An operator of packaging and assembly machines needs a ball screw electric cylinder to replace the small pneumatic cylinders that push, lift and place goods on its lines. It runs the machines itself and pays for their repair, so a worn drive must come out while the cylinder's mounting stays bolted to the machine.

The cylinder bolts to brackets with a NEMA 23 face: a 38.1 mm locating bore and four M4 screws on a 47.14 mm square. Tools screw onto an M12 male thread. The cabinets already hold two-phase step drivers, 24 to 48 V and 4.0 A rms a phase, and controllers with NPN inputs for both ends of travel. Heavy loads have guides on the machine; light tools hang on the rod alone. The lines stand indoors in dry dust, at 5 to 40 °C.

The maker is a general machine builder with turning, milling, grinding, sheet metal, moulding, winding and finishing to hand, and the usual suppliers of profiles, castings, drive parts and electronics. Yearly volume is 1,000. Works cost should stay below 170 euros.

| Target | Value |
|---|---|
| Stroke between end signals | 200 mm |
| Thrust, standing or creeping | 1,130 N, both ways |
| Working thrust at 100 mm/s | 560 N |
| Load lifted along the rod at 50 mm/s | 46 kg |
| Duty at full current | half of the time |
| Tool on the rod without a guide | 3 kg |
| Tip off the axis through play, fully out | 1.5 mm at most |
| Rod twist, total | 1° at most |
| Length retracted, with thread | 400 mm at most |
| Width × height, with cable entry | 65 × 75 mm at most |
| Mass | 3.5 kg at most |
| Protection | IP40 |

---

**Thrust sets the lead**

The hardest numbers are 1,130 N at standstill and 560 N at 100 mm/s, from a 4 A step driver. With a screw efficiency of 0.9, a 10 mm lead needs 1,130 × 0.010 / (2π × 0.9) = 2.0 N m. A 57 mm stepper with a 53 mm stack and 24 turns a pole gives just that: 1,131 N, and more than 1 N of drag would fall short. So I take a 63 mm stack with 23 turns, for 2.0 × 63 / 53 × 23 / 24 = 2.28 N m, or 1,288 N. A 20 mm lead would need 4.0 N m, so a much longer motor. A 5 mm lead would halve the torque but ask for 1,200 rpm at 100 mm/s, where a stepper has lost much of its torque. With 10 mm it turns at 600 rpm and needs 0.99 N m there.

I take a 12 × 10 screw. Fully out, about 211 mm of it stands in compression between nut and thrust bearing. On its 9.8 mm core, with pinned ends, it buckles at about 20 kN, so strength is no issue. A ground screw would add accuracy that nobody asks for; the cost aim settles on a rolled one, class C7.

**One shaft, no coupling**

A motor folded back beside the barrel gives the shortest cylinder, but two 56 mm bodies side by side need about 113 mm, against 75 at most. So the motor sits in line, and length becomes the problem. Behind the flange's face I need 13.5 mm to the end of the rod bush, 3 for a buffer, 204 of travel, 27 for carrier and nut flange, and 2 for the rear buffer: 249.5 mm. With motor, rod end and stud the whole comes to 368 mm. A 30 mm coupling and a separate bearing bracket of about 20 mm would make it 418, which is too long.

I therefore fix the screw in the motor's own hollow shaft. Its 8 mm journal sits in a reamed bore, a 9 mm hexagon carries the torque, and an M5 screw from the rear draws the shoulder tight. At 5 N m that screw pulls about 5 / (0.2 × 0.005) = 5,000 N, well above the 1,288 N that can try to part the joint.

The motor's front bearing now takes all the thrust. A stock motor has a solid shaft, and only a spring washer holds its bearings endways, so I build the motor round bought stator and rotor cores. A double-row angular contact bearing, 15 × 32 × 13 with a static rating of 5.4 kN, gives a factor of 4.2 at the motor's full thrust and holds both ways. A lock nut clamps its inner ring and a threaded retainer its outer ring. The rear 6001 floats against a wave washer, so the shaft can grow with heat. The rotor runs with an air gap of 0.07 mm; its teeth are ground true to the bearing seats after the cores are pressed on.

The shaft is turned, broached and ground from 303 stainless. The caps are milled from 6061; the front bearing's seat is turned in one chucking with the pilot, and the rear one's is cut together with its spigot. The slot insulators are moulded in glass-filled nylon of a flame-retardant grade, and the cable hood in glass-filled nylon.

Heat limits the duty. Two phases at 4.0 A and 1.0 ohm lose 2 × 4.0² × 1.0 = 32 W cold, and about 45 W at 125 °C, where copper resists 1.4 times as much; a 24th turn on each pole would add 4% to that. At rest the driver can halve the current, which loses 8 W cold and still holds about 644 N; 46 kg weighs 451 N.

**Keeping the rod straight and square**

The rod must not turn, or the screw would spin it. A keyway in the rod would leave a gap under the wiper, so I put the guide inside. The barrel has a 35 mm bore with a side channel left and right, 51 mm across both and 25 mm high. Two acetal pads on the carrier run in them. At the motor's full 2.28 N m the reaction is 2,280 / (2 × 23.4) = 49 N on each pad. Their 0.18 mm of play allows ±0.22° of twist. I keep that much because the barrel's rear end gets warm: over 40 °C, 25 mm of acetal outgrows aluminium by about 0.09 mm.

A 240 mm barrel with this section would be slow to mill from solid. At 1,000 a year it takes 240 m of profile, which pays for a die. It is extruded in 6063-T6, and bore and channels are broached together. Two slots on top take bought magnetic switches, worked through the wall by a ring magnet on the carrier. The corners step back 9.5 mm, so the bracket's screws can be reached behind the flange.

The rod is a 304 tube, 29.95 mm outside and 23 inside, in an oil-filled bronze bush 12 mm long. A moulded nitrile wiper keeps dust off the bush. A 3 kg tool at the stud's tip loads carrier and bush most just before full stroke. There the wear band still carries, about 28 mm behind the bush's front: 29.4 × 224 / 27.6 = 240 N, with some 270 N on the bush. At a friction of 0.15 that costs about 75 N of thrust. In the last 10 mm or so the pads take over.

**Ends of travel**

Each end has 2 mm between switching point and buffer. Stopping 46 kg from 50 mm/s in that distance takes 46 × 0.05² / (2 × 0.002) = 29 N, besides the rotor's inertia. At the front, even with the buffer pressed flat, the nut stays 0.5 mm from the bush on the screw's free end. At the rear the buffer gives 1 mm before the nut's flange lands on the motor's pilot.

**Getting the drive out**

The owner's repairs decide the rear plate. Its opening, 51.3 × 25.3 mm crossed by the 38.1 mm pilot bore, lets pads, carrier and rod pass. With the tool off and four motor screws out, motor, screw and rod come out as one unit, while barrel and flange stay on the machine. The same opening lets the drive be finished on the open bench:

1. Close the motor with its rotor, bearings and coils.
2. Screw the carrier to the ball nut and draw the screw into the shaft.
3. Screw on the rod, then the pads.
4. Dowel and screw the rear plate to the barrel, slide the drive in, bolt up the motor, then fit the flange with its bush and wiper.
5. Fit the breather and set the switches.

The screw is greased through the breather's hole with the rod extended. The motor cable plugs into a small board under the rear cap and is gripped by the hood. No cable moves with the rod.

**Against the brief**

- Stroke: met, 200 mm between switches and 204 between buffers.
- 1,130 N: to be tested. The sum gives 1,288 N, which leaves 158 N for drag. A light tool takes up to 75 N of that and the pads about 15 N, so 68 N remains for wiper and seals.
- 560 N at 100 mm/s: to be tested, on 48 V; it needs 43% of the holding torque at 600 rpm, and at 24 V the motor will give less. Can the buyer's cabinets all feed 48 V?
- 46 kg at 50 mm/s: to be tested; it needs 0.80 N m at 300 rpm.
- Half duty at full current: to be tested with the brake fitted, as its coil adds heat. Without it I estimate 120 to 130 °C in the winding in 40 °C air, right up to its class B limit of 130 °C. The brake would take it past that, so wire and insulators must go up to class F, and the heat sum be redone with the brake and the hot copper's loss.
- 3 kg tool: to be tested for drag and wear.
- Tip play: not shown yet. About 0.7 mm in each plane, and no more than 1.1 mm on the diagonal, at nominal sizes. Tolerances of bore, rod, bush and pads come on top, about threefold at the tip; they must be added up and the fits set to stay within 1.5 mm.
- Twist: met, about 0.5° in all.
- Length: to be checked with the brake. As drawn it is 368 mm on the rear buffer and 370 at the switch, so the brake may add 30 mm.
- Section: met, 56.4 × 64.2 mm.
- Mass: to be checked with the brake too. As drawn it is about 3.2 kg, which leaves 0.3 kg for it.
- NEMA 23 bracket, M12 thread, driver and NPN inputs: met, with a 38.05 mm pilot, 5 mm holes on the 47.14 mm square, an M12 stud, a 4.0 A winding and two NPN switches.
- Drive removable with the mounting in place: met, but it needs about 290 mm free behind the motor.
- IP40: to be tested; there are no gaskets.
- Works cost: not costed. The rolled screw, the extruded barrel, standard motor cores and the missing coupling serve it; the brake and the longer stack count against it. Quotes for the bought parts and the cost of the maker's own work must be added up and set against the 170 euros.

One weak spot can't stay. There is no brake: without power, more than about 5 kg hanging will run the screw back, and the buffers won't take a long fall of the full load. Before release the motor needs a spring-applied brake that holds 46 kg, or 0.72 N m at the shaft; it costs length, mass, heat and a switched supply from the cabinet. Still to be worked out are its seat behind the rear bearing, a way past it for the draw screw, and its cover and lead. Until then such a load needs a counterweight. The model doesn't have the brake yet.

Side loads beyond a light tool need an outside guide. One more weak spot stays open: in the rear plate only 0.6 mm is left between the screw counterbores and the opening, and 0.3 mm at the chamfered edge. The chamfer must stop short of the counterbores, and a trial cut show that the web stands.

design.py (build123d, millimetres) builds the pieces and their assembly, and ends with product, the parts list, where each made piece names the folder of its shop programs. Its other words: bodies: what moves as one, the first standing still; joins: how the copies of a body hold; joints: a tree, each at 0 in the pose drawn; stops: copies that meet at the end of a range; couples: gears, screws, belts and cables; cables: drawn only; order: each copy with the way it comes from, and how far; show: about six seconds of the product at work; stands: false if it is held, hung or bolted down; mounted: what a wall, door or bench holds; yearly: how many are made in a year; spec: the ratings, loads, sizes and flows of such a product; drives: what moves each axis; tools: tool points with their payload; unit: two parts of one bought reducer or screw. Part 1 of 2:

FILE: design.py
"""Ball screw electric cylinder: NEMA 23 stepper in line, 12 x 10 ball screw, 200 stroke.

Pieces are built along z, which points from the rod's tip toward the motor, with y up.
"""
import math

from build123d import *


STROKE = 200  # between the switching points
OVERRUN = 2  # from each switching point to its buffer
TRAVEL = STROKE + 2 * OVERRUN
LEAD = 10
EDGE = 0.3  # edge break and lead-in
LEAD_IN = 0.5  # of threads, and of what enters the barrel
M2, M3, M4, M5, M12 = 2, 3, 4, 5, 12
PITCH = {M2: 0.4, M3: 0.5, M4: 0.7, M5: 0.8, M12: 1.75}
TAP_DRILL = {M2: 1.6, M3: 2.5, M4: 3.3}
FINE = 1  # pitch of the fine threads
RELIEF_W = 1.6  # run-out groove of a fine thread
RELIEF_OUT = 1.4  # below a male thread's diameter
RELIEF_IN = 0.3  # above a female thread's diameter

# NEMA 23 face, on the motor and again on the front flange
NEMA_SQUARE = 47.14
NEMA_HOLE = 5
NEMA_PILOT = 38.1
PILOT_D = NEMA_PILOT - 0.05

# Barrel
FRAME = 56
BARREL_L = 240
STEP = 18.5  # from the axis to the corner steps
STEP_ROOT_R = 3.5
STEP_EDGE_R = 2
BORE_D = 35  # bore and channels are broached to H8 in one pull
CHANNEL_W = 51  # side channels for the nut's flange and the guide pads
CHANNEL_H = 25
CHANNEL_R = 1.5
DIE_R = 0.5
SKIN = 2.5
VOID_FLOOR = 20  # lightening voids above and below the bore
VOID_INNER = 7.5
VOID_R = 2
PORT_SQUARE = 34
PORT_TAP = 11
GROOVE_PITCH = 6  # two C-slots for 4 mm round cylinder switches
GROOVE_D = 4.4
GROOVE_NECK = 3.4
GROOVE_Y = 21.3
RIB_Y = 24.5
NOTCH_W = GROOVE_PITCH + GROOVE_NECK
NOTCH_Y = 20.3
DOWEL_D = 3  # two dowels set the rear plate on the bore's axis
DOWEL_L = 12
DOWEL_AT = (23, -15.5)
DOWEL_DEPTH = 7
BREATHER = 10  # filter plug underneath; with it out and the rod extended, the screw is greased through its hole
BREATHER_L = 6
BREATHER_TAP = 8
BREATHER_AT = 228
BREATHER_KEY = 6

# Front flange and rear plate
PLATE_T = 8
PLATE_R = 2
BOSS_H = 2
BODY_SCREW_L = 12
SCREW_HOLE = 4.5
SINK_D = 7.5
SINK_DEPTH = 4.2
LIP_D = 31
LIP_T = 1
LUG_W = 4  # lugs in the barrel's channels clock the flange
LUG_H = 2
LUG_R = 1.5
LUG_PLAY = 0.1
PASSAGE_PLAY = 0.3  # the carrier passes through the rear plate, so the drive goes in and comes out with the motor
PASSAGE_R = 3
DOWEL_HOLE = DOWEL_D + 0.02

# Rod bush, wiper and buffers
WIPER_D = 34
WIPER_W = 2.5
WIPER_HEEL = 31.6
WIPER_LIP = (0.4, 1.5)  # it stands out ahead of the body, and is undercut behind
WIPER_GRIP = 0.2  # on the diameter, at the rod and in the groove
WIPER_LAND = 0.3
BUSH_SEAT = 36
BUSH_D = BUSH_SEAT - 0.04  # its head is trapped by the barrel's end
BUSH_TAIL_D = BORE_D - 0.03  # its tail is the flange's pilot in the barrel
BUSH_L = 12
BUSH_Z = LIP_T + WIPER_W - BOSS_H
BUSH_HEAD_L = PLATE_T - BUSH_Z - 0.2
FRONT_BUFFER_D = 34
FRONT_BUFFER_T = 3
NUT_GAP = FRONT_BUFFER_T + 0.5  # the carrier lands on the rod bush before the nut can reach the tip bush
REAR_BUFFER_D = 34
REAR_BUFFER_T = 2
BUFFER_SEAT_D = REAR_BUFFER_D + 0.4
BUFFER_SEAT = 1  # past its squeeze, the nut's flange lands on the motor's pilot

# Rod and tip
ROD = 30
ROD_D = ROD - 0.05
ROD_BORE = 23
ROD_L = BOSS_H + BUSH_Z + BUSH_L + FRONT_BUFFER_T + TRAVEL  # to the shoulder
ROD_THREAD = 28
ROD_THREAD_L = 10
ROD_POCKET_L = 12  # this pocket centres the rod on the ball nut's body
TIP_THREAD = 24
TIP_THREAD_L = 7.5
TIP_TAP_L = 9
TIP_SEAT_D = 26
TIP_SEAT_T = 1
TIP_SEAT_BORE = TIP_SEAT_D + 0.05
TIP_RECESS_D = 16  # room for the screw's nose and circlip
TIP_RECESS = 2.5
COLLAR_D = 25
COLLAR_T = 3
FLATS = 22
FLATS_T = 2
FLATS_ANGLE = 40
STUD = M12
STUD_L = 22
STUD_CHAMFER = 1.2
STUD_RELIEF_D = 9.6
STUD_RELIEF_W = 2.65

# Carrier with its band, magnet and pads
# The pads run beside the nut's flange, as far back as the barrel allows. At full stroke they end 41 behind the front of the
# rod bush and hold the stud within 0.7 of the axis; they also keep the rod from turning, within 0.5 degrees.
GUIDE_PLAY = 0.08
PAD_PLAY = 0.18  # leaves the acetal room to grow beside the warm motor
CARRIER_D = 34.2
CARRIER_L = 21  # to the seat of the nut's flange
CARRIER_TAP_L = 9.4
WING_W = 45
WING_H = 21
WING_T = 9
WING_R = 6
HORN_L = 5.5  # the wings run on beside the nut's flange
RING_W = 3
RING_GROOVE_W = 3.15
RING_PLAY = (RING_GROOVE_W - RING_W) / 2
BAND_D = BORE_D - GUIDE_PLAY
BAND_ROOT = 32
BAND_GAP = 2
BAND_AT = 1.5
MAGNET_D = 34
MAGNET_ROOT = 31
MAGNET_MIDDLE = 8
MAGNET_AT = MAGNET_MIDDLE - RING_GROOVE_W / 2
MAGNET_GAP = 0.5
PAD_H = CHANNEL_H - PAD_PLAY
PAD_L = WING_T + HORN_L
PAD_WEB = (CHANNEL_W - PAD_PLAY - WING_W) / 2
PAD_LEG = 4
PAD_SLOT = WING_H + 0.02
PAD_R = 1
PAD_BEVEL = 2
PAD_MIDDLE = CARRIER_L + HORN_L - PAD_L / 2
PAD_SCREW_AT = 17.5
PAD_SCREW_L = 8
PAD_SCREW_HEAD = 6.72
PAD_SCREW_SUNK = 0.2
PAD_HOLE = 3.4
PAD_TAP = 6.2
PAD_DRILL = 7.5

# Ball screw 12 x 10 with a flanged nut
SCREW_D = 12
SCREW_ROOT = 9.8
TRACK_R = 1.25
JOURNAL = 8
JOURNAL_D = JOURNAL - 0.02
JOURNAL_L = 42
JOURNAL_TAP = 14
DRAW_SCREW_L = 50  # M5, from the rear of the hollow shaft; 5 N m draws the screw's shoulder onto the shaft's nose
DRIVE_HEX = 9  # a hexagon behind the shoulder drives the screw
DRIVE_L = 3
NOSE_L = 6
NOSE_KEY = 4  # a hexagon key in the nose holds the screw against the draw screw
NUT_D = 24
NUT_BODY_D = NUT_D - 0.02
NUT_L = 28
NUT_BORE = 12.4
NUT_FLANGE_D = 40
NUT_FLANGE_T = 6
NUT_FLATS = 24
FLANGE_ROOM = NUT_FLANGE_D + 0.4
NUT_PCD = 32
NUT_ANGLES = (30, 150, 210, 330)
NUT_HOLE = 3.4
NUT_SINK_D = 6
NUT_SINK = 3.2
NUT_TAP = 6.2
NUT_DRILL = 7.2
SEAL_D = 18
SEAL_BORE = SCREW_D + 0.1
SEAL_T = 2
RETURN_D = 8
RETURN_T = 3
RETURN_AT = (6.5, 16.5)
TIP_BUSH_D = 22.6
TIP_BUSH_BORE = 8.1
TIP_BUSH_L = 4
TIP_BUSH_VENTS = 3
TIP_BUSH_VENT_D = 2.5
TIP_BUSH_VENT_PCD = 16
CLIP_T = 0.8  # DIN 471, 8 x 0.8
CLIP_GROOVE_D = 7.6
CLIP_GROOVE_W = 0.9
CLIP_LUG = 3.2
CLIP_BACK = 1.5
CLIP_GAP = 1.8
CLIP_EAR = 2.4
CLIP_HOLE = 1.2

# Motor housing
MOTOR = 56.4  # the 57 class of NEMA 23
FRONT_CAP_L = 12
STACK_L = 63
REAR_CAP_L = 10
MOTOR_STEP = 19.2
MOTOR_ROOT_R = 5.5
MOTOR_EDGE_R = 2.5
EAR_T = 5
EAR_R = 3
WASHER_D = 7.6  # spring washer for M4
WASHER_BORE = 4.1
WASHER_T = 0.9
TIE_AT = (-16, 25)  # the other three follow at quarter turns
TIE_L = 80
TIE_THREAD_L = 15
TIE_HOLE = 3.4
TIE_SLOT_W = 7
TIE_SLOT_DEPTH = 3
PILOT_L = 7.5  # it houses the thrust bearing's retainer
POCKET_D = 53.6  # room for the end turns
FRONT_POCKET = 6.8
REAR_POCKET = 8
SPIGOT_L = 1.5  # both caps centre in the stator's bore
SHOULDER_D = 26.5
REAR_HOLE = 22  # way for the draw screw
WINDOW_W = 15  # way for the leads
DISC_D = 30
DISC_T = 0.5
DISC_SEAT_D = DISC_D + 0.4

# Stator, insulators and coils
POLES = 8
ROTOR_D = 35
AIR_GAP = 0.07
STATOR_BORE = ROTOR_D + 2 * AIR_GAP
SPIGOT_D = STATOR_BORE - 0.02
YOKE = 24.5
POLE_W = 6.5
SHOE_W = 12
SHOE_BACK = 19.3
POLE_TEETH = 6
TOOTH_GAP = 1.2
TOOTH_DEPTH = 0.9
LINER = 0.9
LINER_PLAY = 0.1
LINER_DEPTH = 3
COIL_T = 3
COIL_W = 15.4
POST_D = 2.8
POST_R = 24.6
POST_H = 4.6
PEG_D = 1.5
PEG_H = 1.4
COIL_IN = SHOE_BACK + LINER_PLAY + LINER
COIL_OUT = YOKE - LINER_PLAY - LINER
SADDLE_W = POLE_W + 2 * (LINER_PLAY + LINER)

# Rotor, shaft and bearings
# The rotor fills the stator from spigot to spigot. Its teeth are ground true to the bearing seats after the cups are pressed on.
ROTOR_TEETH = 50
ROTOR_CLEAR = 0.5  # at each end
DISC_MAGNET_D = 32
DISC_MAGNET_BORE = 15.2
DISC_MAGNET_T = 2
ROTOR_L = STACK_L - 2 * (SPIGOT_L + ROTOR_CLEAR)
CUP_L = (ROTOR_L - 2 * DISC_MAGNET_T) / 4
CUP_BORE = 14.98
SHAFT_FLAT = 6.5  # from the axis; it clocks the cups
MARK_D = 2  # a dimple tells the faces of a cup or a magnet apart
MARK_R = 12
THRUST = dict(bore=15, outer=32, width=13, inner_ring=20.4, outer_ring=27)  # 3002, two rows at 25 degrees, 0.01 of end play
FLOATING = dict(bore=12, outer=28, width=8, inner_ring=17.1, outer_ring=23)  # 6001
SEAT_OVER = 0.005  # k5 on the shaft
FLOATING_SEAT = FLOATING["outer"] + 0.015  # H7, so that the wave washer can slide the ring
SHAFT_COLLAR_D = 19
SHAFT_COLLAR_L = 2.5
SHAFT_BODY_L = ROTOR_L + ROTOR_CLEAR
SHAFT_TAIL_L = 8.2
SHAFT_REAM_L = JOURNAL_L + 2
SHAFT_HOLE = 5.5
SHAFT_SINK_D = 9
SHAFT_SINK = 3
SOCKET_HEX = DRIVE_HEX + 0.05
SOCKET_HEX_L = DRIVE_L + 0.5
SOCKET_PILOT = 9.2
SOCKET_PILOT_L = 4.5
GRIND_RELIEF_W = 1.1
GRIND_RELIEF = 0.5
LOCK_NUT_D = 25  # KM2, M15 x 1
LOCK_NUT_FACE = 21
LOCK_NUT_T = 5
LOCK_NUT_SLOT = (4, 2)
RETAINER_THREAD = 34
RETAINER_BORE = 26
RETAINER_L = 5
RETAINER_NOSE_D = 31.6
RETAINER_NOSE_L = 1.4
RETAINER_SLOT_W = 3
RETAINER_SLOT_DEPTH = 1.2
WAVE_D = 27.6
WAVE_BORE = 23
WAVE_T = 0.3
WAVE_H = 1.4  # its working height, at which it presses with 40 N
SHIM_D = FLOATING["outer"] - 0.1  # DIN 988, 20 x 28 x 0.2; keeps the wave washer off the aluminium
SHIM_BORE = 20
SHIM_T = 0.2

# Lead board with a Pico-Lock 2.0 socket
BOARD_T = 0.8
BOARD_IN = 18.1
BOARD_OUT = 26
BOARD_ANGLE = 42
TAB_W = 14.4
TAB_Y = 27.6
BOARD_R = 0.8
PEG_HOLE = 1.7
PAD_ANGLE = 34
PAD_RADII = (20.2, 23.6)
SOCKET_Y = 23.3
SOCKET = (12, 7.6, 2)
PLUG = (8.2, 6, 1.6)
PLUG_PROUD = 0.4
PIN_PITCH = 2

# Cable hood, built on its base with z up and y toward the rear
HOOD_W = 25.5
HOOD_L = 14
HOOD_H = 7.8
HOOD_SLOPE = 2  # of its back
HOOD_EAR_H = 4
HOOD_FOOT_W = 20
HOOD_TOP_W = 14
HOOD_R = 1.5
HOOD_CORNER = 2.5  # its rear corners are cut off
HOOD_DRAFT = 1
HOOD_WALL = 1.3
HOOD_INNER_R = 0.4
HOOD_ROOM_W = 11.6
HOOD_CORE = (3.8, 3.4, 2.7)  # cores in the ears
HOOD_NOSE_W = 8.8
HOOD_NOSE_L = 2.5
HOOD_SCREW_X = 9.5
HOOD_SCREW_Y = 2.5
HOOD_SCREW_HOLE = 2.3
HOOD_SINK_D = 4.4
HOOD_SEAT = 2
HOOD_BACK = 1.5  # from the motor's rear face
FREE_LEAD = 500  # each of the three cables
CABLE_D = 6.5
CABLE_SEAT = CABLE_D + 0.1
CABLE_LIFT = CABLE_SEAT / 2
CABLE_GRIP_H = 5.6  # three ribs bite the jacket and press it onto the motor
GRIP_RIBS = 3
GRIP_PITCH = 2.1
CORE_D = 1.3
WIRE_D = 0.6

# Limit switches
SWITCH_L = 22
SWITCH_D = 4
SWITCH_W = 3
SWITCH_TOP = 25.5
SWITCH_SCREW_AT = 2.5
SWITCH_SCREW_L = 6
SWITCH_SCREW_TIP = 1.5
SWITCH_LEAD_D = 2.7
SWITCH_LEAD_Y = 23.7
SWITCH_TRIP = 8.5  # it trips as the magnet's middle comes this near to its nose, from the lead's end
# Its set screw lifts the switch against the groove's lips.
SWITCH_Y = GROOVE_Y + (math.sqrt(GROOVE_D**2 - GROOVE_NECK**2) - math.sqrt(SWITCH_D**2 - GROOVE_NECK**2)) / 2

# Stations: y behind the flange's face, with the rod retracted
AXIS_Z = MOTOR / 2
Y_PLATE = PLATE_T + BARREL_L
Y_MOTOR = Y_PLATE + PLATE_T
Y_STACK = Y_MOTOR + FRONT_CAP_L
Y_REAR_CAP = Y_STACK + STACK_L
Y_END = Y_REAR_CAP + REAR_CAP_L
Y_ROD = -BOSS_H
Y_STUD = Y_ROD - COLLAR_T - STUD_L
Y_CARRIER = Y_ROD + ROD_L
Y_NUT_BACK = Y_CARRIER + CARRIER_L + NUT_FLANGE_T
Y_NUT = Y_NUT_BACK - NUT_L
Y_SHOULDER = Y_MOTOR - PILOT_L + BUFFER_SEAT
Y_SCREW = Y_NUT - TRAVEL - NUT_GAP
Y_THRUST = Y_SHOULDER + RETAINER_L
Y_ROTOR = Y_THRUST + THRUST["width"] + SHAFT_COLLAR_L
Y_FLOATING = Y_ROTOR + SHAFT_BODY_L
Y_WAVE = Y_FLOATING + FLOATING["width"]
Y_BOARD = Y_REAR_CAP + POST_H
Y_HOOD = Y_END - HOOD_BACK - HOOD_L / 2
Y_HOME = Y_CARRIER + MAGNET_MIDDLE - OVERRUN  # the magnet's middle at the rear switching point
Y_FRONT_SWITCH = Y_HOME - STROKE - SWITCH_TRIP
Y_REAR_SWITCH = Y_HOME + SWITCH_TRIP

# Sizes of the screw, the caps and the shaft that follow from the stations
SCREW_L = Y_SHOULDER - Y_SCREW
THRUST_Z = Y_THRUST - Y_MOTOR
WAVE_SEAT_Z = Y_WAVE + WAVE_H + SHIM_T - Y_REAR_CAP
HOOD_SCREW_Z = Y_HOOD + HOOD_SCREW_Y - Y_REAR_CAP
COLLAR_Z = LOCK_NUT_T + THRUST["width"]
BODY_Z = COLLAR_Z + SHAFT_COLLAR_L
TAIL_Z = BODY_Z + SHAFT_BODY_L
SHAFT_L = TAIL_Z + SHAFT_TAIL_L

LOW = (Align.CENTER, Align.CENTER, Align.MIN)
CUT = Mode.SUBTRACT


def polar(radius, angle):
    return radius * math.cos(math.radians(angle)), radius * math.sin(math.radians(angle))


def corners(square):
    return [(sx * square / 2, sy * square / 2) for sx, sy in ((1, 1), (-1, 1), (-1, -1), (1, -1))]


TIES = [TIE_AT, (-TIE_AT[1], TIE_AT[0]), (-TIE_AT[0], -TIE_AT[1]), (TIE_AT[1], -TIE_AT[0])]
NUT_HOLES = [polar(NUT_PCD / 2, angle) for angle in NUT_ANGLES]
POSTS = [polar(POST_R, 90 + side * 180 / POLES) for side in (-1, 1)]
GROOVES = [(side * GROOVE_PITCH / 2, GROOVE_Y) for side in (-1, 1)]
HOOD_SCREWS = [(side * HOOD_SCREW_X, HOOD_SCREW_Y) for side in (-1, 1)]
DOWELS = [(side * DOWEL_AT[0], side * DOWEL_AT[1]) for side in (-1, 1)]
LUG_X = (CHANNEL_W - LUG_PLAY - LUG_W) / 2


def round_step(d, z0, z1, mode=Mode.ADD, at=((0, 0),)):
    """A cylinder from z0 to z1 in the part that is being built."""
    with Locations(*[(x, y, z0) for x, y in at]):
        Cylinder(d / 2, z1 - z0, align=LOW, mode=mode)


def groove(root, outer, z0, z1):
    """A groove round the outside, down to the root diameter."""
    with BuildSketch(Plane.XY.offset(z0), mode=Mode.PRIVATE) as ring:
        Circle(outer / 2 + 1)
        Circle(root / 2, mode=CUT)
    extrude(ring.sketch, amount=z1 - z0, mode=CUT)


def rims(part, *places):
    """The round edges at each (diameter, z)."""
    return [e for e in part.edges().filter_by(GeomType.CIRCLE) for d, z in places
            if abs(2 * e.radius - d) < 1e-3 and abs(e.arc_center.Z - z) < 1e-3]


def outline(part, z):
    """The outer edges of the largest face at that height."""
    faces = [f for f in part.faces().filter_by(Plane.XY) if abs(f.center().Z - z) < 1e-3]
    return max(faces, key=lambda f: f.area).outer_wire().edges()


def hexagon_socket(across, z, depth):
    with BuildSketch(Plane.XY.offset(z), mode=Mode.PRIVATE) as key:
        RegularPolygon(across / 2, 6, major_radius=False)
    extrude(key.sketch, amount=-depth, mode=CUT)


def stepped_square(size, step, root_r, edge_r):
    """A square whose corners are stepped back to clear the NEMA screws."""
    with BuildSketch(mode=Mode.PRIVATE) as section:
        Rectangle(size, 2 * step)
        Rectangle(2 * step, size)
        fillet([v for v in section.vertices() if max(abs(v.X), abs(v.Y)) < step + 0.01], root_r)
        fillet([v for v in section.vertices() if max(abs(v.X), abs(v.Y)) > size / 2 - 0.01], edge_r)
    return section.sketch


def motor_section():
    return stepped_square(MOTOR, MOTOR_STEP, MOTOR_ROOT_R, MOTOR_EDGE_R)


def cavity_section(stock=0.0):
    """Bore and channels; the die leaves stock on them for the broach."""
    with BuildSketch(mode=Mode.PRIVATE) as cavity:
        Circle(BORE_D / 2 - stock)
        Rectangle(CHANNEL_W - 2 * stock, CHANNEL_H - 2 * stock)
        fillet([v for v in cavity.vertices() if abs(v.Y) > 1], CHANNEL_R)
    return cavity.sketch


def barrel_section(stock=0.0):
    with BuildSketch(mode=Mode.PRIVATE) as section:
        add(stepped_square(FRAME, STEP, STEP_ROOT_R, STEP_EDGE_R))
        with Locations((0, RIB_Y)):
            Rectangle(NOTCH_W, FRAME, align=(Align.CENTER, Align.MIN), mode=CUT)
        with Locations(*GROOVES):
            Circle(GROOVE_D / 2, mode=CUT)
            Rectangle(GROOVE_NECK, FRAME, align=(Align.CENTER, Align.MIN), mode=CUT)
        fillet([v for v in section.vertices() if abs(v.X) < GROOVE_PITCH and v.Y > RIB_Y - 0.01], DIE_R)
        add(cavity_section(stock), mode=CUT)
        void_h = FRAME / 2 - SKIN - VOID_FLOOR
        void_x = STEP - SKIN
        with GridLocations(void_x + VOID_INNER, 2 * VOID_FLOOR + void_h, 2, 2):
            RectangleRounded(void_x - VOID_INNER, void_h, VOID_R, mode=CUT)
        with Locations(*corners(PORT_SQUARE)):  # screw ports
            Circle(TAP_DRILL[M4] / 2, mode=CUT)
    return section.sketch


def passage_section():
    with BuildSketch(mode=Mode.PRIVATE) as section:
        RectangleRounded(CHANNEL_W + PASSAGE_PLAY, CHANNEL_H + PASSAGE_PLAY, PASSAGE_R)
    return section.sketch


def plate_section():
    with BuildSketch(mode=Mode.PRIVATE) as section:
        RectangleRounded(FRAME, FRAME, PLATE_R)
    return section.sketch


def lug_section():
    with BuildSketch(mode=Mode.PRIVATE) as lugs:
        with Locations((-LUG_X, 0), (LUG_X, 0)):
            RectangleRounded(LUG_W, CHANNEL_H - LUG_PLAY, LUG_R)
    return lugs.sketch


def octagon(apothem, mode=Mode.ADD):
    RegularPolygon(apothem, POLES, major_radius=False, rotation=180 / POLES, mode=mode)


def on_poles(inner, outer, width, mode=Mode.ADD):
    """A rectangle on each pole, between two distances from the axis."""
    with PolarLocations((inner + outer) / 2, POLES):
        Rectangle(outer - inner, width, mode=mode)


# ---------------------------------------------------------------- cylinder

def make_barrel():
    with BuildPart() as barrel:
        extrude(barrel_section(), amount=BARREL_L)
        ends = barrel.faces().filter_by(Plane.XY)
        chamfer([edge for end in ends for edge in end.inner_wires().sort_by(SortBy.LENGTH)[-1].edges()], LEAD_IN)
        round_step(M4, 0, PORT_TAP, CUT, corners(PORT_SQUARE))
        round_step(M4, BARREL_L - PORT_TAP, BARREL_L, CUT, corners(PORT_SQUARE))
        round_step(DOWEL_D, BARREL_L - DOWEL_DEPTH, BARREL_L, CUT, DOWELS)
        chamfer(rims(barrel, (DOWEL_D, BARREL_L)), EDGE)
        with Locations(Location((0, -FRAME / 2, BREATHER_AT), (-90, 0, 0))):
            Cylinder(BREATHER / 2, BREATHER_TAP, align=LOW, mode=CUT)
            Cylinder((BREATHER - FINE) / 2, FRAME / 2, align=LOW, mode=CUT)
    return barrel.part


def make_breather():
    """A plug of porous bronze with a taper thread; z = 0 is its outer face."""
    with BuildPart() as plug:
        round_step(BREATHER, -BREATHER_L, 0)
        chamfer(rims(plug, (BREATHER, -BREATHER_L), (BREATHER, 0)), LEAD_IN)
        hexagon_socket(BREATHER_KEY, 0, BREATHER_L / 2)
    return plug.part


def make_front_flange():
    with BuildPart() as flange:
        extrude(plate_section(), amount=PLATE_T)
        chamfer(outline(flange, 0), EDGE)
        extrude(lug_section().moved(Pos(Z=PLATE_T)), amount=LUG_H)
        chamfer(flange.edges().group_by(Axis.Z)[-1], EDGE)
        round_step(PILOT_D, -BOSS_H, 0)
        round_step(LIP_D, -BOSS_H, PLATE_T, CUT)
        round_step(WIPER_D, LIP_T - BOSS_H, PLATE_T, CUT)
        round_step(BUSH_SEAT, BUSH_Z, PLATE_T, CUT)
        with BuildSketch():  # the switches slide in through this notch
            with Locations((0, NOTCH_Y)):
                Rectangle(GROOVE_PITCH, FRAME, align=(Align.CENTER, Align.MIN))
            with Locations((0, GROOVE_Y)):
                Rectangle(NOTCH_W, FRAME, align=(Align.CENTER, Align.MIN))
            with Locations(*GROOVES):
                Circle(GROOVE_D / 2)
        extrude(amount=PLATE_T, mode=CUT)
        round_step(NEMA_HOLE, 0, PLATE_T, CUT, corners(NEMA_SQUARE))
        round_step(SCREW_HOLE, 0, PLATE_T, CUT, corners(PORT_SQUARE))
        round_step(SINK_D, 0, SINK_DEPTH, CUT, corners(PORT_SQUARE))
        chamfer(rims(flange, (PILOT_D, -BOSS_H), (BUSH_SEAT, PLATE_T), (NEMA_HOLE, 0), (SINK_D, 0)), EDGE)
    return flange.part


def make_rear_plate():
    with BuildPart() as plate:
        extrude(plate_section(), amount=PLATE_T)
        chamfer([*outline(plate, 0), *outline(plate, PLATE_T)], EDGE)
        round_step(NEMA_PILOT, 0, PLATE_T, CUT)
        extrude(passage_section(), amount=PLATE_T, mode=CUT)
        chamfer(plate.faces().sort_by(Axis.Z)[-1].inner_wires()[0].edges(), EDGE)
        round_step(DOWEL_HOLE, 0, PLATE_T, CUT, DOWELS)
        round_step(M4, 0, PLATE_T, CUT, corners(NEMA_SQUARE))
        round_step(SCREW_HOLE, 0, PLATE_T, CUT, corners(PORT_SQUARE))
        round_step(SINK_D, PLATE_T - SINK_DEPTH, PLATE_T, CUT, corners(PORT_SQUARE))
        chamfer(rims(plate, (DOWEL_HOLE, 0), (M4, 0), (M4, PLATE_T)), EDGE)
    return plate.part


def make_rod_bush():
    with BuildPart() as bush:
        round_step(BUSH_TAIL_D, 0, BUSH_L)
        round_step(BUSH_D, 0, BUSH_HEAD_L)
        round_step(ROD, 0, BUSH_L, CUT)
        chamfer(rims(bush, (BUSH_D, 0), (BUSH_TAIL_D, BUSH_L), (ROD, 0), (ROD, BUSH_L)), EDGE)
    return bush.part


def make_wiper():
    """Its lip slants forward into the gap round the rod; z = 0 lies against the flange's lip."""
    ahead, behind = WIPER_LIP
    edge, outer, heel = (ROD_D - WIPER_GRIP) / 2, (WIPER_D + WIPER_GRIP) / 2, WIPER_HEEL / 2
    with BuildPart() as wiper:
        with BuildSketch(Plane.XZ):
            Polygon((edge, -ahead), (edge + WIPER_LAND, -ahead), (LIP_D / 2, 0), (outer, 0), (outer, WIPER_W), (heel, WIPER_W), (heel, behind), align=None)
        revolve(axis=Axis.Z)
    return wiper.part


def make_front_buffer():
    with BuildPart() as buffer:
        round_step(FRONT_BUFFER_D, 0, FRONT_BUFFER_T)
        round_step(ROD, 0, FRONT_BUFFER_T, CUT)
    return buffer.part


def make_rear_buffer():
    with BuildPart() as buffer:
        round_step(REAR_BUFFER_D, 0, REAR_BUFFER_T)
        round_step(RETAINER_BORE, 0, REAR_BUFFER_T, CUT)
    return buffer.part


def make_rod_tube():
    end = ROD_L + ROD_THREAD_L
    with BuildPart() as rod:
        round_step(ROD_D, 0, ROD_L)
        round_step(ROD_THREAD, ROD_L, end)
        groove(ROD_THREAD - RELIEF_OUT, ROD, ROD_L, ROD_L + RELIEF_W)
        round_step(ROD_BORE, 0, end, CUT)
        round_step(TIP_SEAT_BORE, 0, TIP_SEAT_T, CUT)
        round_step(TIP_THREAD, 0, TIP_TAP_L, CUT)
        round_step(TIP_THREAD + RELIEF_IN, TIP_TAP_L, TIP_TAP_L + RELIEF_W, CUT)
        round_step(NUT_D, end - ROD_POCKET_L, end, CUT)
        chamfer(rims(rod, (ROD_D, 0), (ROD_THREAD, end)), LEAD_IN)
        chamfer(rims(rod, (NUT_D, end)), EDGE)
    return rod.part


def make_rod_tip():
    stud_end = -COLLAR_T - STUD_L
    end = TIP_SEAT_T + TIP_THREAD_L
    with BuildPart() as tip:
        round_step(STUD, stud_end, -COLLAR_T)
        round_step(COLLAR_D, -COLLAR_T, 0)
        round_step(TIP_SEAT_D, 0, TIP_SEAT_T)
        round_step(TIP_THREAD, TIP_SEAT_T, end)
        round_step(TIP_RECESS_D, end - TIP_RECESS, end, CUT)
        groove(STUD_RELIEF_D, STUD, -COLLAR_T - STUD_RELIEF_W, -COLLAR_T)
        groove(TIP_THREAD - RELIEF_OUT, TIP_THREAD, TIP_SEAT_T, TIP_SEAT_T + RELIEF_W)
        chamfer(rims(tip, (STUD, stud_end)), STUD_CHAMFER)
        chamfer(rims(tip, (TIP_THREAD, end)), LEAD_IN)
        chamfer(rims(tip, (COLLAR_D, -COLLAR_T)), EDGE)
        with Locations((0, FLATS / 2 + COLLAR_D / 2, -COLLAR_T), (0, -FLATS / 2 - COLLAR_D / 2, -COLLAR_T)):  # spanner flats
            Box(COLLAR_D, COLLAR_D, FLATS_T, align=LOW, mode=CUT)
    return tip.part


def wing_section():
    with BuildSketch(mode=Mode.PRIVATE) as wings:
        Rectangle(WING_W, WING_H)
        Circle(CARRIER_D / 2)
        fillet([v for v in wings.vertices() if abs(v.X) < CARRIER_D / 2], WING_R)
    return wings.sketch


def make_carrier():
    end = CARRIER_L + HORN_L
    with BuildPart() as carrier:
        round_step(CARRIER_D, 0, CARRIER_L - WING_T)
        extrude(wing_section().moved(Pos(Z=end)), amount=-PAD_L)
        round_step(FLANGE_ROOM, CARRIER_L, end, CUT)
        groove(BAND_ROOT, CARRIER_D, BAND_AT, BAND_AT + RING_GROOVE_W)
        groove(MAGNET_ROOT, CARRIER_D, MAGNET_AT, MAGNET_AT + RING_GROOVE_W)
        round_step(NUT_D, 0, CARRIER_L, CUT)
        round_step(ROD_THREAD, 0, CARRIER_TAP_L, CUT)
        round_step(ROD_THREAD + RELIEF_IN, CARRIER_TAP_L, CARRIER_TAP_L + RELIEF_W, CUT)
        chamfer(rims(carrier, (CARRIER_D, 0), (NUT_D, CARRIER_L)), EDGE)
        round_step(M3, CARRIER_L - NUT_TAP, CARRIER_L, CUT, NUT_HOLES)
        round_step(TAP_DRILL[M3], CARRIER_L - NUT_DRILL, CARRIER_L, CUT, NUT_HOLES)
        with Locations(*[Location((side * WING_W / 2, 0, PAD_SCREW_AT), (0, -side * 90, 0)) for side in (-1, 1)]):
            Cylinder(M3 / 2, PAD_TAP, align=LOW, mode=CUT)
            Cylinder(TAP_DRILL[M3] / 2, PAD_DRILL, align=LOW, mode=CUT)
    return carrier.part


def make_wear_band():
    with BuildPart() as band:
        round_step(BAND_D, 0, RING_W)
        round_step(BAND_ROOT, 0, RING_W, CUT)
        chamfer(rims(band, (BAND_D, 0), (BAND_D, RING_W)), EDGE)
        with Locations((-BAND_D / 2, 0, 0)):  # split, to spring over the carrier
            Box(BAND_D / 2, BAND_GAP, RING_W, align=LOW, mode=CUT)
    return band.part


def make_switch_magnet():
    with BuildPart() as magnet:
        round_step(MAGNET_D, 0, RING_W)
        round_step(MAGNET_ROOT, 0, RING_W, CUT)
        with Locations((0, -MAGNET_D / 2, 0)):  # split, to open over the carrier
            Box(MAGNET_GAP, MAGNET_D / 2, RING_W, align=LOW, mode=CUT)
    return magnet.part


def pad_section():
    with BuildSketch(mode=Mode.PRIVATE) as section:
        RectangleRounded(PAD_H, PAD_L, PAD_R)
    return section.sketch


def make_guide_pad():
    """A saddle on the tip of a wing; z = 0 lies on the wing, and y points toward the stud."""
    with BuildPart() as pad:
        extrude(pad_section().moved(Pos(Z=PAD_WEB)), amount=-PAD_WEB - PAD_LEG)
        chamfer(outline(pad, PAD_WEB), LEAD_IN)
        with BuildSketch(Plane.XZ):
            with Locations((-PAD_H / 2, PAD_WEB), (PAD_H / 2, PAD_WEB)):
                RegularPolygon(PAD_BEVEL, 4)
            Rectangle(PAD_SLOT, PAD_LEG, align=(Align.CENTER, Align.MAX))
        extrude(amount=PAD_L, both=True, mode=CUT)
        with Locations((0, PAD_MIDDLE - PAD_SCREW_AT, PAD_WEB)):
            CounterSinkHole(PAD_HOLE / 2, PAD_SCREW_HEAD / 2 + PAD_SCREW_SUNK, counter_sink_angle=90)
    return pad.part


def make_tip_bush():
    with BuildPart() as bush:
        round_step(TIP_BUSH_D, 0, TIP_BUSH_L)
        round_step(TIP_BUSH_BORE, 0, TIP_BUSH_L, CUT)
        chamfer(rims(bush, (TIP_BUSH_D, 0), (TIP_BUSH_D, TIP_BUSH_L)), LEAD_IN)
        chamfer(rims(bush, (TIP_BUSH_BORE, TIP_BUSH_L)), EDGE)
        with BuildSketch():  # air and grease pass here as the rod moves
            with PolarLocations(TIP_BUSH_VENT_PCD / 2, TIP_BUSH_VENTS):
                Circle(TIP_BUSH_VENT_D / 2)
        extrude(amount=TIP_BUSH_L, mode=CUT)
    return bush.part


# ---------------------------------------------------------------- ball screw

def make_ball_screw():
    end = SCREW_L + JOURNAL_L
    with BuildPart(mode=Mode.PRIVATE) as turn:  # one turn of the ball track
        with BuildSketch(Plane.XZ):
            with Locations((SCREW_ROOT / 2 + TRACK_R, 0)):
                Circle(TRACK_R)
        sweep(path=Edge.make_helix(LEAD, LEAD, SCREW_ROOT / 2 + TRACK_R), is_frenet=True)
    with BuildPart() as screw:
        with Locations(Rot(Z=90)):
            round_step(SCREW_D, 0, SCREW_L)
        with Locations(*[(0, 0, (n - 0.5) * LEAD) for n in range(int(SCREW_L // LEAD) + 1)]):
            add(turn.part, mode=CUT)
        round_step(JOURNAL_D, -NOSE_L, 0)
        round_step(JOURNAL_D, SCREW_L, end)
        with BuildSketch(Plane.XY.offset(SCREW_L)):
            RegularPolygon(DRIVE_HEX / 2, 6, major_radius=False)
        extrude(amount=DRIVE_L)
        chamfer(outline(screw, SCREW_L + DRIVE_L), EDGE)
        chamfer(rims(screw, (JOURNAL_D, -NOSE_L), (JOURNAL_D, end)), LEAD_IN)
        round_step(M5, end - JOURNAL_TAP, end, CUT)
        hexagon_socket(NOSE_KEY, NOSE_KEY - NOSE_L, NOSE_KEY)
        groove(CLIP_GROOVE_D, JOURNAL, -TIP_BUSH_L - CLIP_GROOVE_W, -TIP_BUSH_L)
    return screw.part


def return_place(n):
    return Plane(origin=(0, (-1) ** n * (NUT_D / 2 - RETURN_T), RETURN_AT[n]), z_dir=(0, (-1) ** n, 0)).location


def make_ball_nut():
    with BuildPart() as nut:
        with BuildSketch(Plane.XY.offset(NUT_L)):
            Circle(NUT_FLANGE_D / 2)
            Rectangle(NUT_FLANGE_D, NUT_FLATS, mode=Mode.INTERSECT)
        extrude(amount=-NUT_FLANGE_T)
        round_step(NUT_BODY_D, 0, NUT_L)
        chamfer(rims(nut, (NUT_BODY_D, 0)), LEAD_IN)
        round_step(NUT_BORE, 0, NUT_L, CUT)
        round_step(SEAL_D, 0, SEAL_T, CUT)
        round_step(SEAL_D, NUT_L - SEAL_T, NUT_L, CUT)
        round_step(NUT_HOLE, NUT_L - NUT_FLANGE_T, NUT_L, CUT, NUT_HOLES)
        round_step(NUT_SINK_D, NUT_L - NUT_SINK, NUT_L, CUT, NUT_HOLES)
        with Locations(return_place(0), return_place(1)):
            Cylinder(RETURN_D / 2, RETURN_T, align=LOW, mode=CUT)
    return nut.part


def make_nut_seal():
    with BuildPart() as seal:
        round_step(SEAL_D, 0, SEAL_T)
        round_step(SEAL_BORE, 0, SEAL_T, CUT)
    return seal.part


def make_ball_return():
    with BuildPart() as insert:
        round_step(RETURN_D, 0, RETURN_T - 1)
    return insert.part


def make_circlip():
    inner = CLIP_GROOVE_D / 2
    across = (CLIP_GAP + CLIP_EAR) / 2
    with BuildPart() as clip:
        with BuildSketch():
            with Locations((0, 0.2 * CLIP_BACK)):
                Circle(inner + 0.8 * CLIP_BACK)
            with Locations((-across, -0.6 * inner), (across, -0.6 * inner)):
                Rectangle(CLIP_EAR, inner + CLIP_LUG, align=(Align.CENTER, Align.MAX))
            Circle(inner + CLIP_LUG, mode=Mode.INTERSECT)
            Circle(inner, mode=CUT)
            Rectangle(CLIP_GAP, inner + 2 * CLIP_LUG, align=(Align.CENTER, Align.MAX), mode=CUT)
            down = math.sqrt((inner + CLIP_LUG - CLIP_HOLE) ** 2 - across**2)
            with Locations((-across, -down), (across, -down)):
                Circle(CLIP_HOLE / 2, mode=CUT)
        extrude(amount=CLIP_T)
    return clip.part


# ---------------------------------------------------------------- motor

def ear_section():
    with BuildSketch(mode=Mode.PRIVATE) as section:
        RectangleRounded(MOTOR, MOTOR, EAR_R)
    return section.sketch


def make_motor_front_cap():
    end = FRONT_CAP_L + SPIGOT_L
    with BuildPart() as cap:
        extrude(motor_section(), amount=FRONT_CAP_L)
        extrude(ear_section(), amount=EAR_T)
        chamfer(outline(cap, FRONT_CAP_L), EDGE)
        round_step(POCKET_D, FRONT_CAP_L - FRONT_POCKET, FRONT_CAP_L, CUT)
        round_step(SPIGOT_D, 0, end)
        round_step(PILOT_D, -PILOT_L, 0)
        round_step(SHOULDER_D, -PILOT_L, end, CUT)
        round_step(THRUST["outer"], -PILOT_L, THRUST_Z + THRUST["width"], CUT)
        round_step(RETAINER_THREAD, -PILOT_L, THRUST_Z, CUT)
        round_step(RETAINER_THREAD + RELIEF_IN, THRUST_Z - RELIEF_W, THRUST_Z, CUT)
        round_step(BUFFER_SEAT_D, -PILOT_L, BUFFER_SEAT - PILOT_L, CUT)
        chamfer(rims(cap, (PILOT_D, -PILOT_L), (SPIGOT_D, end), (THRUST["outer"], THRUST_Z)), EDGE)
        round_step(NEMA_HOLE, 0, EAR_T, CUT, corners(NEMA_SQUARE))
        round_step(TIE_HOLE, 0, FRONT_CAP_L, CUT, TIES)
        with BuildSketch():  # the tie screws' heads lie in slots that open to the sides
            with PolarLocations(0, 4):
                with Locations((TIE_AT[0], TIE_AT[1] + TIE_SLOT_W / 2)):
                    SlotCenterToCenter(TIE_SLOT_W, TIE_SLOT_W, rotation=90)
        extrude(amount=TIE_SLOT_DEPTH, mode=CUT)
    return cap.part


def make_motor_rear_cap():
    with BuildPart() as cap:
        extrude(motor_section(), amount=REAR_CAP_L)
        chamfer([*outline(cap, 0), *outline(cap, REAR_CAP_L)], EDGE)
        round_step(POCKET_D, 0, REAR_POCKET, CUT)
        with Locations((0, MOTOR / 2, 0)):
            Box(WINDOW_W, MOTOR - SPIGOT_D, REAR_POCKET, align=LOW, mode=CUT)
        round_step(SPIGOT_D, -SPIGOT_L, REAR_CAP_L)
        round_step(FLOATING_SEAT, -SPIGOT_L, WAVE_SEAT_Z, CUT)
        round_step(REAR_HOLE, 0, REAR_CAP_L, CUT)
        round_step(DISC_SEAT_D, REAR_CAP_L - DISC_T, REAR_CAP_L, CUT)
        round_step(M3, 0, REAR_CAP_L, CUT, TIES)
        chamfer(rims(cap, (SPIGOT_D, -SPIGOT_L), (FLOATING_SEAT, -SPIGOT_L), (M3, 0), (M3, REAR_CAP_L)), EDGE)
        with BuildSketch(Plane.XZ.offset(-MOTOR / 2)):  # tapped for the hood
            with Locations((-HOOD_SCREW_X, HOOD_SCREW_Z), (HOOD_SCREW_X, HOOD_SCREW_Z)):
                Circle(M2 / 2)
        extrude(amount=REAR_POCKET, mode=CUT)
    return cap.part


def make_rear_disc():
    with BuildPart() as disc:
        round_step(DISC_D, 0, DISC_T)
    return disc.part


def make_stator_stack():
    pitch = 360 / ROTOR_TEETH
    with BuildPart() as stack:
        with BuildSketch():
            add(motor_section())
            octagon(YOKE, CUT)
            on_poles(SHOE_BACK - 1, YOKE + 1, POLE_W)
            on_poles(STATOR_BORE / 2 - 2, SHOE_BACK, SHOE_W)
            Circle(STATOR_BORE / 2, mode=CUT)
            for n in range(POLE_TEETH - 1):
                with PolarLocations(STATOR_BORE / 2, POLES, start_angle=(n - POLE_TEETH / 2 + 1) * pitch):
                    Rectangle(2 * TOOTH_DEPTH, TOOTH_GAP, mode=CUT)
            with Locations(*TIES):
                Circle(TIE_HOLE / 2, mode=CUT)
        extrude(amount=STACK_L)
    return stack.part


def make_insulator():
    """Saddles over the poles; z = 0 lies on the stack, the lining reaches into its slots."""
    with BuildPart() as insulator:
        with BuildSketch() as walls:
            octagon(YOKE - LINER_PLAY)
            octagon(COIL_OUT, CUT)
            on_poles(COIL_IN - LINER, COIL_IN, SHOE_W)
        extrude(amount=LINER + COIL_T)
        with BuildSketch() as saddles:
            add(walls.sketch)
            on_poles(COIL_IN, COIL_OUT, SADDLE_W)
        extrude(amount=LINER)
        with BuildSketch():
            add(saddles.sketch)
            on_poles(STATOR_BORE / 2, YOKE + 1, POLE_W + 2 * LINER_PLAY, CUT)
        extrude(amount=-LINER_DEPTH)
        round_step(POST_D, 0, POST_H, at=POSTS)  # the lead board stands on these
        round_step(PEG_D, POST_H, POST_H + PEG_H, at=POSTS)
        chamfer(rims(insulator, (PEG_D, POST_H + PEG_H)), EDGE)
    return insulator.part


def make_coil():
    """Wound round the pole that points along +y; z = 0 is the middle of the stack."""
    with BuildPart() as coil:
        with BuildSketch(Plane.XZ.offset(-COIL_IN)):
            RectangleRounded(COIL_W, STACK_L + 2 * (LINER + COIL_T), COIL_T)
            Rectangle(SADDLE_W, STACK_L + 2 * LINER, mode=CUT)
        extrude(amount=COIL_IN - COIL_OUT)
    return coil.part


def make_rotor_cup():
    """Its teeth stand a quarter pitch off the flat, so a cup that is turned over lies half a tooth from the others."""
    with BuildPart() as cup:
        with BuildSketch():
            Circle(ROTOR_D / 2)
            with PolarLocations(ROTOR_D / 2, ROTOR_TEETH, start_angle=90 + 90 / ROTOR_TEETH):
                Rectangle(2 * TOOTH_DEPTH, TOOTH_GAP, mode=CUT)
            with BuildSketch(mode=CUT):
                Circle(CUP_BORE / 2)
                with Locations((0, SHAFT_FLAT)):
                    Rectangle(CUP_BORE, CUP_BORE, align=(Align.CENTER, Align.MIN), mode=CUT)
        extrude(amount=CUP_L)
        chamfer([edge for face in cup.faces().filter_by(Plane.XY) for edge in face.inner_wires()[0].edges()], EDGE)
        round_step(MARK_D, CUP_L - EDGE, CUP_L, CUT, [(0, MARK_R)])
    return cup.part


def make_rotor_magnet():
    """The dimple marks its north face."""
    with BuildPart() as magnet:
        round_step(DISC_MAGNET_D, 0, DISC_MAGNET_T)
        round_step(DISC_MAGNET_BORE, 0, DISC_MAGNET_T, CUT)
        round_step(MARK_D, DISC_MAGNET_T - EDGE, DISC_MAGNET_T, CUT, [(0, MARK_R)])
    return magnet.part


def make_hollow_shaft():
    """z = 0 is its nose, on which the screw's shoulder bears."""
    seat, tail = THRUST["bore"] + SEAT_OVER, FLOATING["bore"] + SEAT_OVER
    with BuildPart() as shaft:
        round_step(THRUST["bore"], 0, LOCK_NUT_T)  # M15 x 1
        round_step(seat, LOCK_NUT_T, TAIL_Z)
        round_step(SHAFT_COLLAR_D, COLLAR_Z, BODY_Z)
        round_step(tail, TAIL_Z, SHAFT_L)
        groove(THRUST["bore"] - RELIEF_OUT, seat, LOCK_NUT_T, LOCK_NUT_T + RELIEF_W)
        groove(THRUST["bore"] - GRIND_RELIEF, seat, COLLAR_Z - GRIND_RELIEF_W, COLLAR_Z)
        groove(THRUST["bore"] - GRIND_RELIEF, seat, BODY_Z, BODY_Z + GRIND_RELIEF_W)
        groove(FLOATING["bore"] - GRIND_RELIEF, tail, TAIL_Z, TAIL_Z + GRIND_RELIEF_W)
        round_step(SHAFT_HOLE, 0, SHAFT_L, CUT)
        round_step(JOURNAL, 0, SHAFT_REAM_L, CUT)
        round_step(SOCKET_PILOT, 0, SOCKET_PILOT_L, CUT)
        round_step(SHAFT_SINK_D, SHAFT_L - SHAFT_SINK, SHAFT_L, CUT)
        chamfer(rims(shaft, (THRUST["bore"], 0)), LEAD_IN)
        chamfer(rims(shaft, (seat, LOCK_NUT_T + RELIEF_W), (seat, TAIL_Z), (tail, SHAFT_L), (SOCKET_PILOT, 0), (JOURNAL, SOCKET_PILOT_L)), EDGE)
        hexagon_socket(SOCKET_HEX, SOCKET_HEX_L, SOCKET_HEX_L)
        with Locations((0, SHAFT_FLAT, BODY_Z + EDGE / 2)):
            Box(seat, seat, SHAFT_BODY_L, align=(Align.CENTER, Align.MIN, Align.MIN), mode=CUT)
    return shaft.part


def make_bearing_retainer():
    with BuildPart() as ring:
        round_step(RETAINER_THREAD, 0, RETAINER_L - RETAINER_NOSE_L)
        round_step(RETAINER_NOSE_D, 0, RETAINER_L)
        round_step(RETAINER_BORE, 0, RETAINER_L, CUT)
        chamfer(rims(ring, (RETAINER_THREAD, 0), (RETAINER_THREAD, RETAINER_L - RETAINER_NOSE_L)), LEAD_IN)
        with BuildSketch():  # slots for a face key
            with PolarLocations(0, 2, angular_range=180):
                Rectangle(2 * RETAINER_THREAD, RETAINER_SLOT_W)
        extrude(amount=RETAINER_SLOT_DEPTH, mode=CUT)
    return ring.part


def make_bearing_lock_nut():
    width, depth = LOCK_NUT_SLOT
    with BuildPart() as nut:
        round_step(LOCK_NUT_D, 0, LOCK_NUT_T)
        chamfer(rims(nut, (LOCK_NUT_D, LOCK_NUT_T)), 1)
        groove(LOCK_NUT_FACE, LOCK_NUT_D, LOCK_NUT_T - EDGE, LOCK_NUT_T)
        round_step(THRUST["bore"], 0, LOCK_NUT_T, CUT)
        with PolarLocations(LOCK_NUT_D / 2, 4):
            Box(2 * depth, width, LOCK_NUT_T, align=LOW, mode=CUT)
    return nut.part


def inner_ring(bore, width, inner_ring, **_):
    with BuildPart() as ring:
        round_step(inner_ring, 0, width)
        round_step(bore, 0, width, CUT)
        chamfer(rims(ring, (bore, 0), (bore, width)), EDGE)
    return ring.part


def outer_ring(outer, width, inner_ring, outer_ring, **_):
    """With the balls and both seals."""
    with BuildPart() as ring:
        round_step(outer, 0, width)
        round_step(inner_ring + 0.1, 0, width, CUT)
        round_step(outer_ring, 0, EDGE, CUT)
        round_step(outer_ring, width - EDGE, width, CUT)
        chamfer(rims(ring, (outer, 0), (outer, width)), EDGE)
    return ring.part


def make_thrust_bearing_inner():
    return inner_ring(**THRUST)


def make_thrust_bearing_outer():
    return outer_ring(**THRUST)


def make_rear_bearing_inner():
    return inner_ring(**FLOATING)


def make_rear_bearing_outer():
    return outer_ring(**FLOATING)

def make_wave_washer():
    rise = (WAVE_H - WAVE_T) / 2
    waves = [Edge.make_spline([(*polar(d / 2, a), rise + rise * math.cos(math.radians(3 * a))) for a in range(0, 360, 10)], periodic=True)
             for d in (WAVE_BORE, WAVE_D)]
    with BuildPart() as washer:
        extrude(Face.make_surface_from_curves(*waves), amount=WAVE_T, dir=(0, 0, 1))
    return washer.part


def make_bearing_shim():
    with BuildPart() as shim:
        round_step(SHIM_D, 0, SHIM_T)
        round_step(SHIM_BORE, 0, SHIM_T, CUT)
    return shim.part


# ---------------------------------------------------------------- electrics

def board_section():
    with BuildSketch(mode=Mode.PRIVATE) as section:
        Circle(BOARD_OUT)
        Rectangle(TAB_W, TAB_Y, align=(Align.CENTER, Align.MIN))
        Circle(BOARD_IN, mode=CUT)
        Polygon((0, 0), polar(MOTOR, 90 - BOARD_ANGLE), polar(MOTOR, 90 + BOARD_ANGLE), align=None, mode=Mode.INTERSECT)
        fillet(section.vertices(), BOARD_R)
    return section.sketch


def make_lead_board():
    with BuildPart() as board:
        extrude(board_section(), amount=BOARD_T)
        round_step(PEG_HOLE, 0, BOARD_T, CUT, POSTS)
    return board.part


def key_profile(play=0.0):
    """The plug seen along its way in, with the rib that keys it."""
    width, _, height = PLUG
    with BuildSketch(Plane.XZ, mode=Mode.PRIVATE) as profile:
        with Locations((0, SOCKET[2] / 2)):
            Rectangle(width + play, height - 0.4 + play)
        with Locations((PIN_PITCH, SOCKET[2] / 2 + 0.2)):
            Rectangle(1 + play, height - 0.4 + play)
    return profile.sketch


def make_motor_socket():
    """Stands on the board; its mouth is at y = 0 and looks toward +y."""
    with BuildPart() as socket:
        Box(*SOCKET, align=(Align.CENTER, Align.MAX, Align.MIN))
        extrude(key_profile(0.06), amount=PLUG[1] - PLUG_PROUD, mode=CUT)
    return socket.part


def make_motor_plug():
    with BuildPart() as plug:
        extrude(key_profile(), amount=PLUG[1])
    return plug.part


def hood_outside():
    lean = math.tan(math.radians(HOOD_DRAFT))
    with BuildPart(mode=Mode.PRIVATE) as hood:
        with BuildSketch() as foot:
            Rectangle(HOOD_W, HOOD_L)
            chamfer(foot.vertices().group_by(Axis.Y)[-1], HOOD_CORNER)
            fillet(foot.vertices().group_by(Axis.Y)[0], HOOD_R)
        extrude(amount=HOOD_EAR_H, taper=HOOD_DRAFT)
        with BuildSketch(Plane.XY.offset(HOOD_EAR_H)):
            Rectangle(HOOD_FOOT_W, HOOD_L - 2 * lean * HOOD_EAR_H)
        with BuildSketch(Plane.XY.offset(HOOD_H)):
            with Locations((0, -HOOD_SLOPE / 2)):
                Rectangle(HOOD_TOP_W, HOOD_L - HOOD_SLOPE - 2 * lean * HOOD_H)
        loft()
        with BuildPart():  # arched nose that guides the cable
            with BuildSketch(Plane.XZ):
                with Locations((0, CABLE_LIFT)):
                    Circle(HOOD_NOSE_W / 2)
                    Rectangle(HOOD_NOSE_W, HOOD_H, align=(Align.CENTER, Align.MAX))
            extrude(amount=HOOD_L)
            with BuildSketch():
                Rectangle(HOOD_W, HOOD_L + 2 * HOOD_NOSE_L)
            extrude(amount=HOOD_H, taper=HOOD_DRAFT, mode=Mode.INTERSECT)
        for x, y in HOOD_SCREWS:
            with Locations((x, y, HOOD_SEAT)):
                Cone(HOOD_SINK_D / 2, HOOD_SINK_D / 2 + lean * HOOD_H, HOOD_H, align=LOW, mode=CUT)
    return hood.part


def make_cable_hood():
    room_l = HOOD_L - 2 * HOOD_WALL
    with BuildPart() as hood:
        add(hood_outside())
        with BuildPart(mode=CUT) as room:
            with BuildSketch():
                Rectangle(HOOD_ROOM_W, room_l)
            with BuildSketch(Plane.XY.offset(HOOD_H - HOOD_WALL)):
                with Locations((0, -HOOD_SLOPE / 2)):
                    Rectangle(HOOD_ROOM_W - EDGE, room_l - HOOD_SLOPE - EDGE)
            loft(ruled=True)
            with BuildSketch():
                with Locations(*[(x, -HOOD_L / 4) for x, _ in HOOD_SCREWS]):
                    Rectangle(HOOD_CORE[0], HOOD_CORE[1])
            extrude(amount=HOOD_CORE[2], taper=HOOD_DRAFT)
            fillet([e for e in room.edges() if e.center().Z > EDGE], HOOD_INNER_R)
        with BuildSketch(Plane.XZ):
            with Locations((0, CABLE_LIFT)):
                Circle(CABLE_SEAT / 2)
                Trapezoid(CABLE_SEAT + EDGE, CABLE_LIFT, 90 - math.degrees(math.atan(EDGE / 2 / CABLE_LIFT)), align=(Align.CENTER, Align.MAX))
        extrude(amount=HOOD_L, mode=CUT)
        with Locations(*[(0, (HOOD_WALL - HOOD_L) / 2 + n * GRIP_PITCH, CABLE_GRIP_H) for n in range(GRIP_RIBS)]):
            Box(HOOD_ROOM_W, 0.6 * HOOD_WALL, CABLE_SEAT + EDGE - CABLE_GRIP_H, align=LOW)
        round_step(HOOD_SCREW_HOLE, 0, HOOD_SEAT, CUT, HOOD_SCREWS)
    return hood.part


def make_limit_switch():
    """Its axis is that of the round belly; the lead leaves at z = SWITCH_L."""
    with BuildPart() as switch:
        with BuildSketch():
            Circle(SWITCH_D / 2)
            Rectangle(SWITCH_W, SWITCH_TOP - SWITCH_Y, align=(Align.CENTER, Align.MIN))
        extrude(amount=SWITCH_L)
        with Locations(Location((0, 0, SWITCH_SCREW_AT), (90, 0, 0))):
            Cylinder(M2 / 2, SWITCH_L, mode=CUT)
    return switch.part


# ---------------------------------------------------------------- fasteners

def socket_screw(d, length, head_d, key):
    """ISO 4762."""
    with BuildPart() as screw:
        round_step(d, -length, 0)
        round_step(head_d, 0, d)
        chamfer(rims(screw, (d, -length)), 0.12 * d)
        chamfer(rims(screw, (head_d, d)), 0.09 * d)
        hexagon_socket(key, d, 0.55 * d)
    return screw.part


def pan_screw(d, length, head_d, head_h):
    """ISO 7045."""
    with BuildPart() as screw:
        round_step(d, -length, 0)
        round_step(head_d, 0, head_h)
        chamfer(rims(screw, (d, -length)), 0.12 * d)
        fillet(rims(screw, (head_d, head_h)), head_h / 2)
        with BuildSketch(Plane.XY.offset(head_h)):
            with PolarLocations(0, 2, angular_range=180):
                Rectangle(d, d / 4)
        extrude(amount=-0.55 * head_h, mode=CUT)
    return screw.part


def make_body_screw():
    return socket_screw(M4, BODY_SCREW_L, head_d=7, key=3)


def make_nut_screw():
    return socket_screw(M3, length=8, head_d=5.5, key=2.5)


def make_tie_screw():
    return pan_screw(M3, TIE_L, head_d=5.6, head_h=2.4)


def make_hood_screw():
    return pan_screw(M2, length=5, head_d=4, head_h=1.6)


def make_switch_screw():
    """ISO 4026."""
    with BuildPart() as screw:
        round_step(M2, -SWITCH_SCREW_L, 0)
        chamfer(rims(screw, (M2, -SWITCH_SCREW_L)), (M2 - SWITCH_SCREW_TIP) / 2)
        hexagon_socket(across=0.9, z=0, depth=2)
    return screw.part


def make_spring_washer():
    with BuildPart() as washer:
        round_step(WASHER_D, 0, WASHER_T)
        round_step(WASHER_BORE, 0, WASHER_T, CUT)
        with Locations(Location((WASHER_D / 2, 0, WASHER_T / 2), (30, 0, 0))):
            Box(WASHER_D / 2, EDGE, 4 * WASHER_T, mode=CUT)
    return washer.part


def make_draw_screw():
    return socket_screw(M5, DRAW_SCREW_L, head_d=8.5, key=4)


def make_pad_screw():
    """ISO 10642."""
    head_h = (PAD_SCREW_HEAD - M3) / 2
    with BuildPart() as screw:
        round_step(M3, -PAD_SCREW_L, -head_h)
        with Locations((0, 0, -head_h)):
            Cone(M3 / 2, PAD_SCREW_HEAD / 2, head_h, align=LOW)
        chamfer(rims(screw, (M3, -PAD_SCREW_L)), 0.1 * M3)
        hexagon_socket(across=2, z=0, depth=1.3)
    return screw.part


def make_dowel():
    """ISO 2338."""
    with BuildPart() as pin:
        round_step(DOWEL_D, 0, DOWEL_L)
        chamfer(rims(pin, (DOWEL_D, 0), (DOWEL_D, DOWEL_L)), EDGE)
    return pin.part


# ---------------------------------------------------------------- assembly

def at(y, x=0, up=0, turn=0):
    """A piece at station y with its z toward the motor; x and up as in its own sketch."""
    return Plane(origin=(0, y, AXIS_Z), x_dir=(-1, 0, 0), z_dir=(0, 1, 0)) * Location((x, up, 0), (0, 0, turn))


FLIP = Rot(0, 180, 0)
UPRIGHT = Rot(-90, 0, 0)
HOOD_PLACE = Pos(0, Y_HOOD, MOTOR)
SWITCH_PLACES = [at(Y_FRONT_SWITCH, GROOVE_PITCH / 2, SWITCH_Y), at(Y_REAR_SWITCH, -GROOVE_PITCH / 2, SWITCH_Y) * FLIP]
SET_SCREW_UP = GROOVE_Y - math.sqrt(GROOVE_D**2 - SWITCH_SCREW_TIP**2) / 2 + SWITCH_SCREW_L - SWITCH_Y
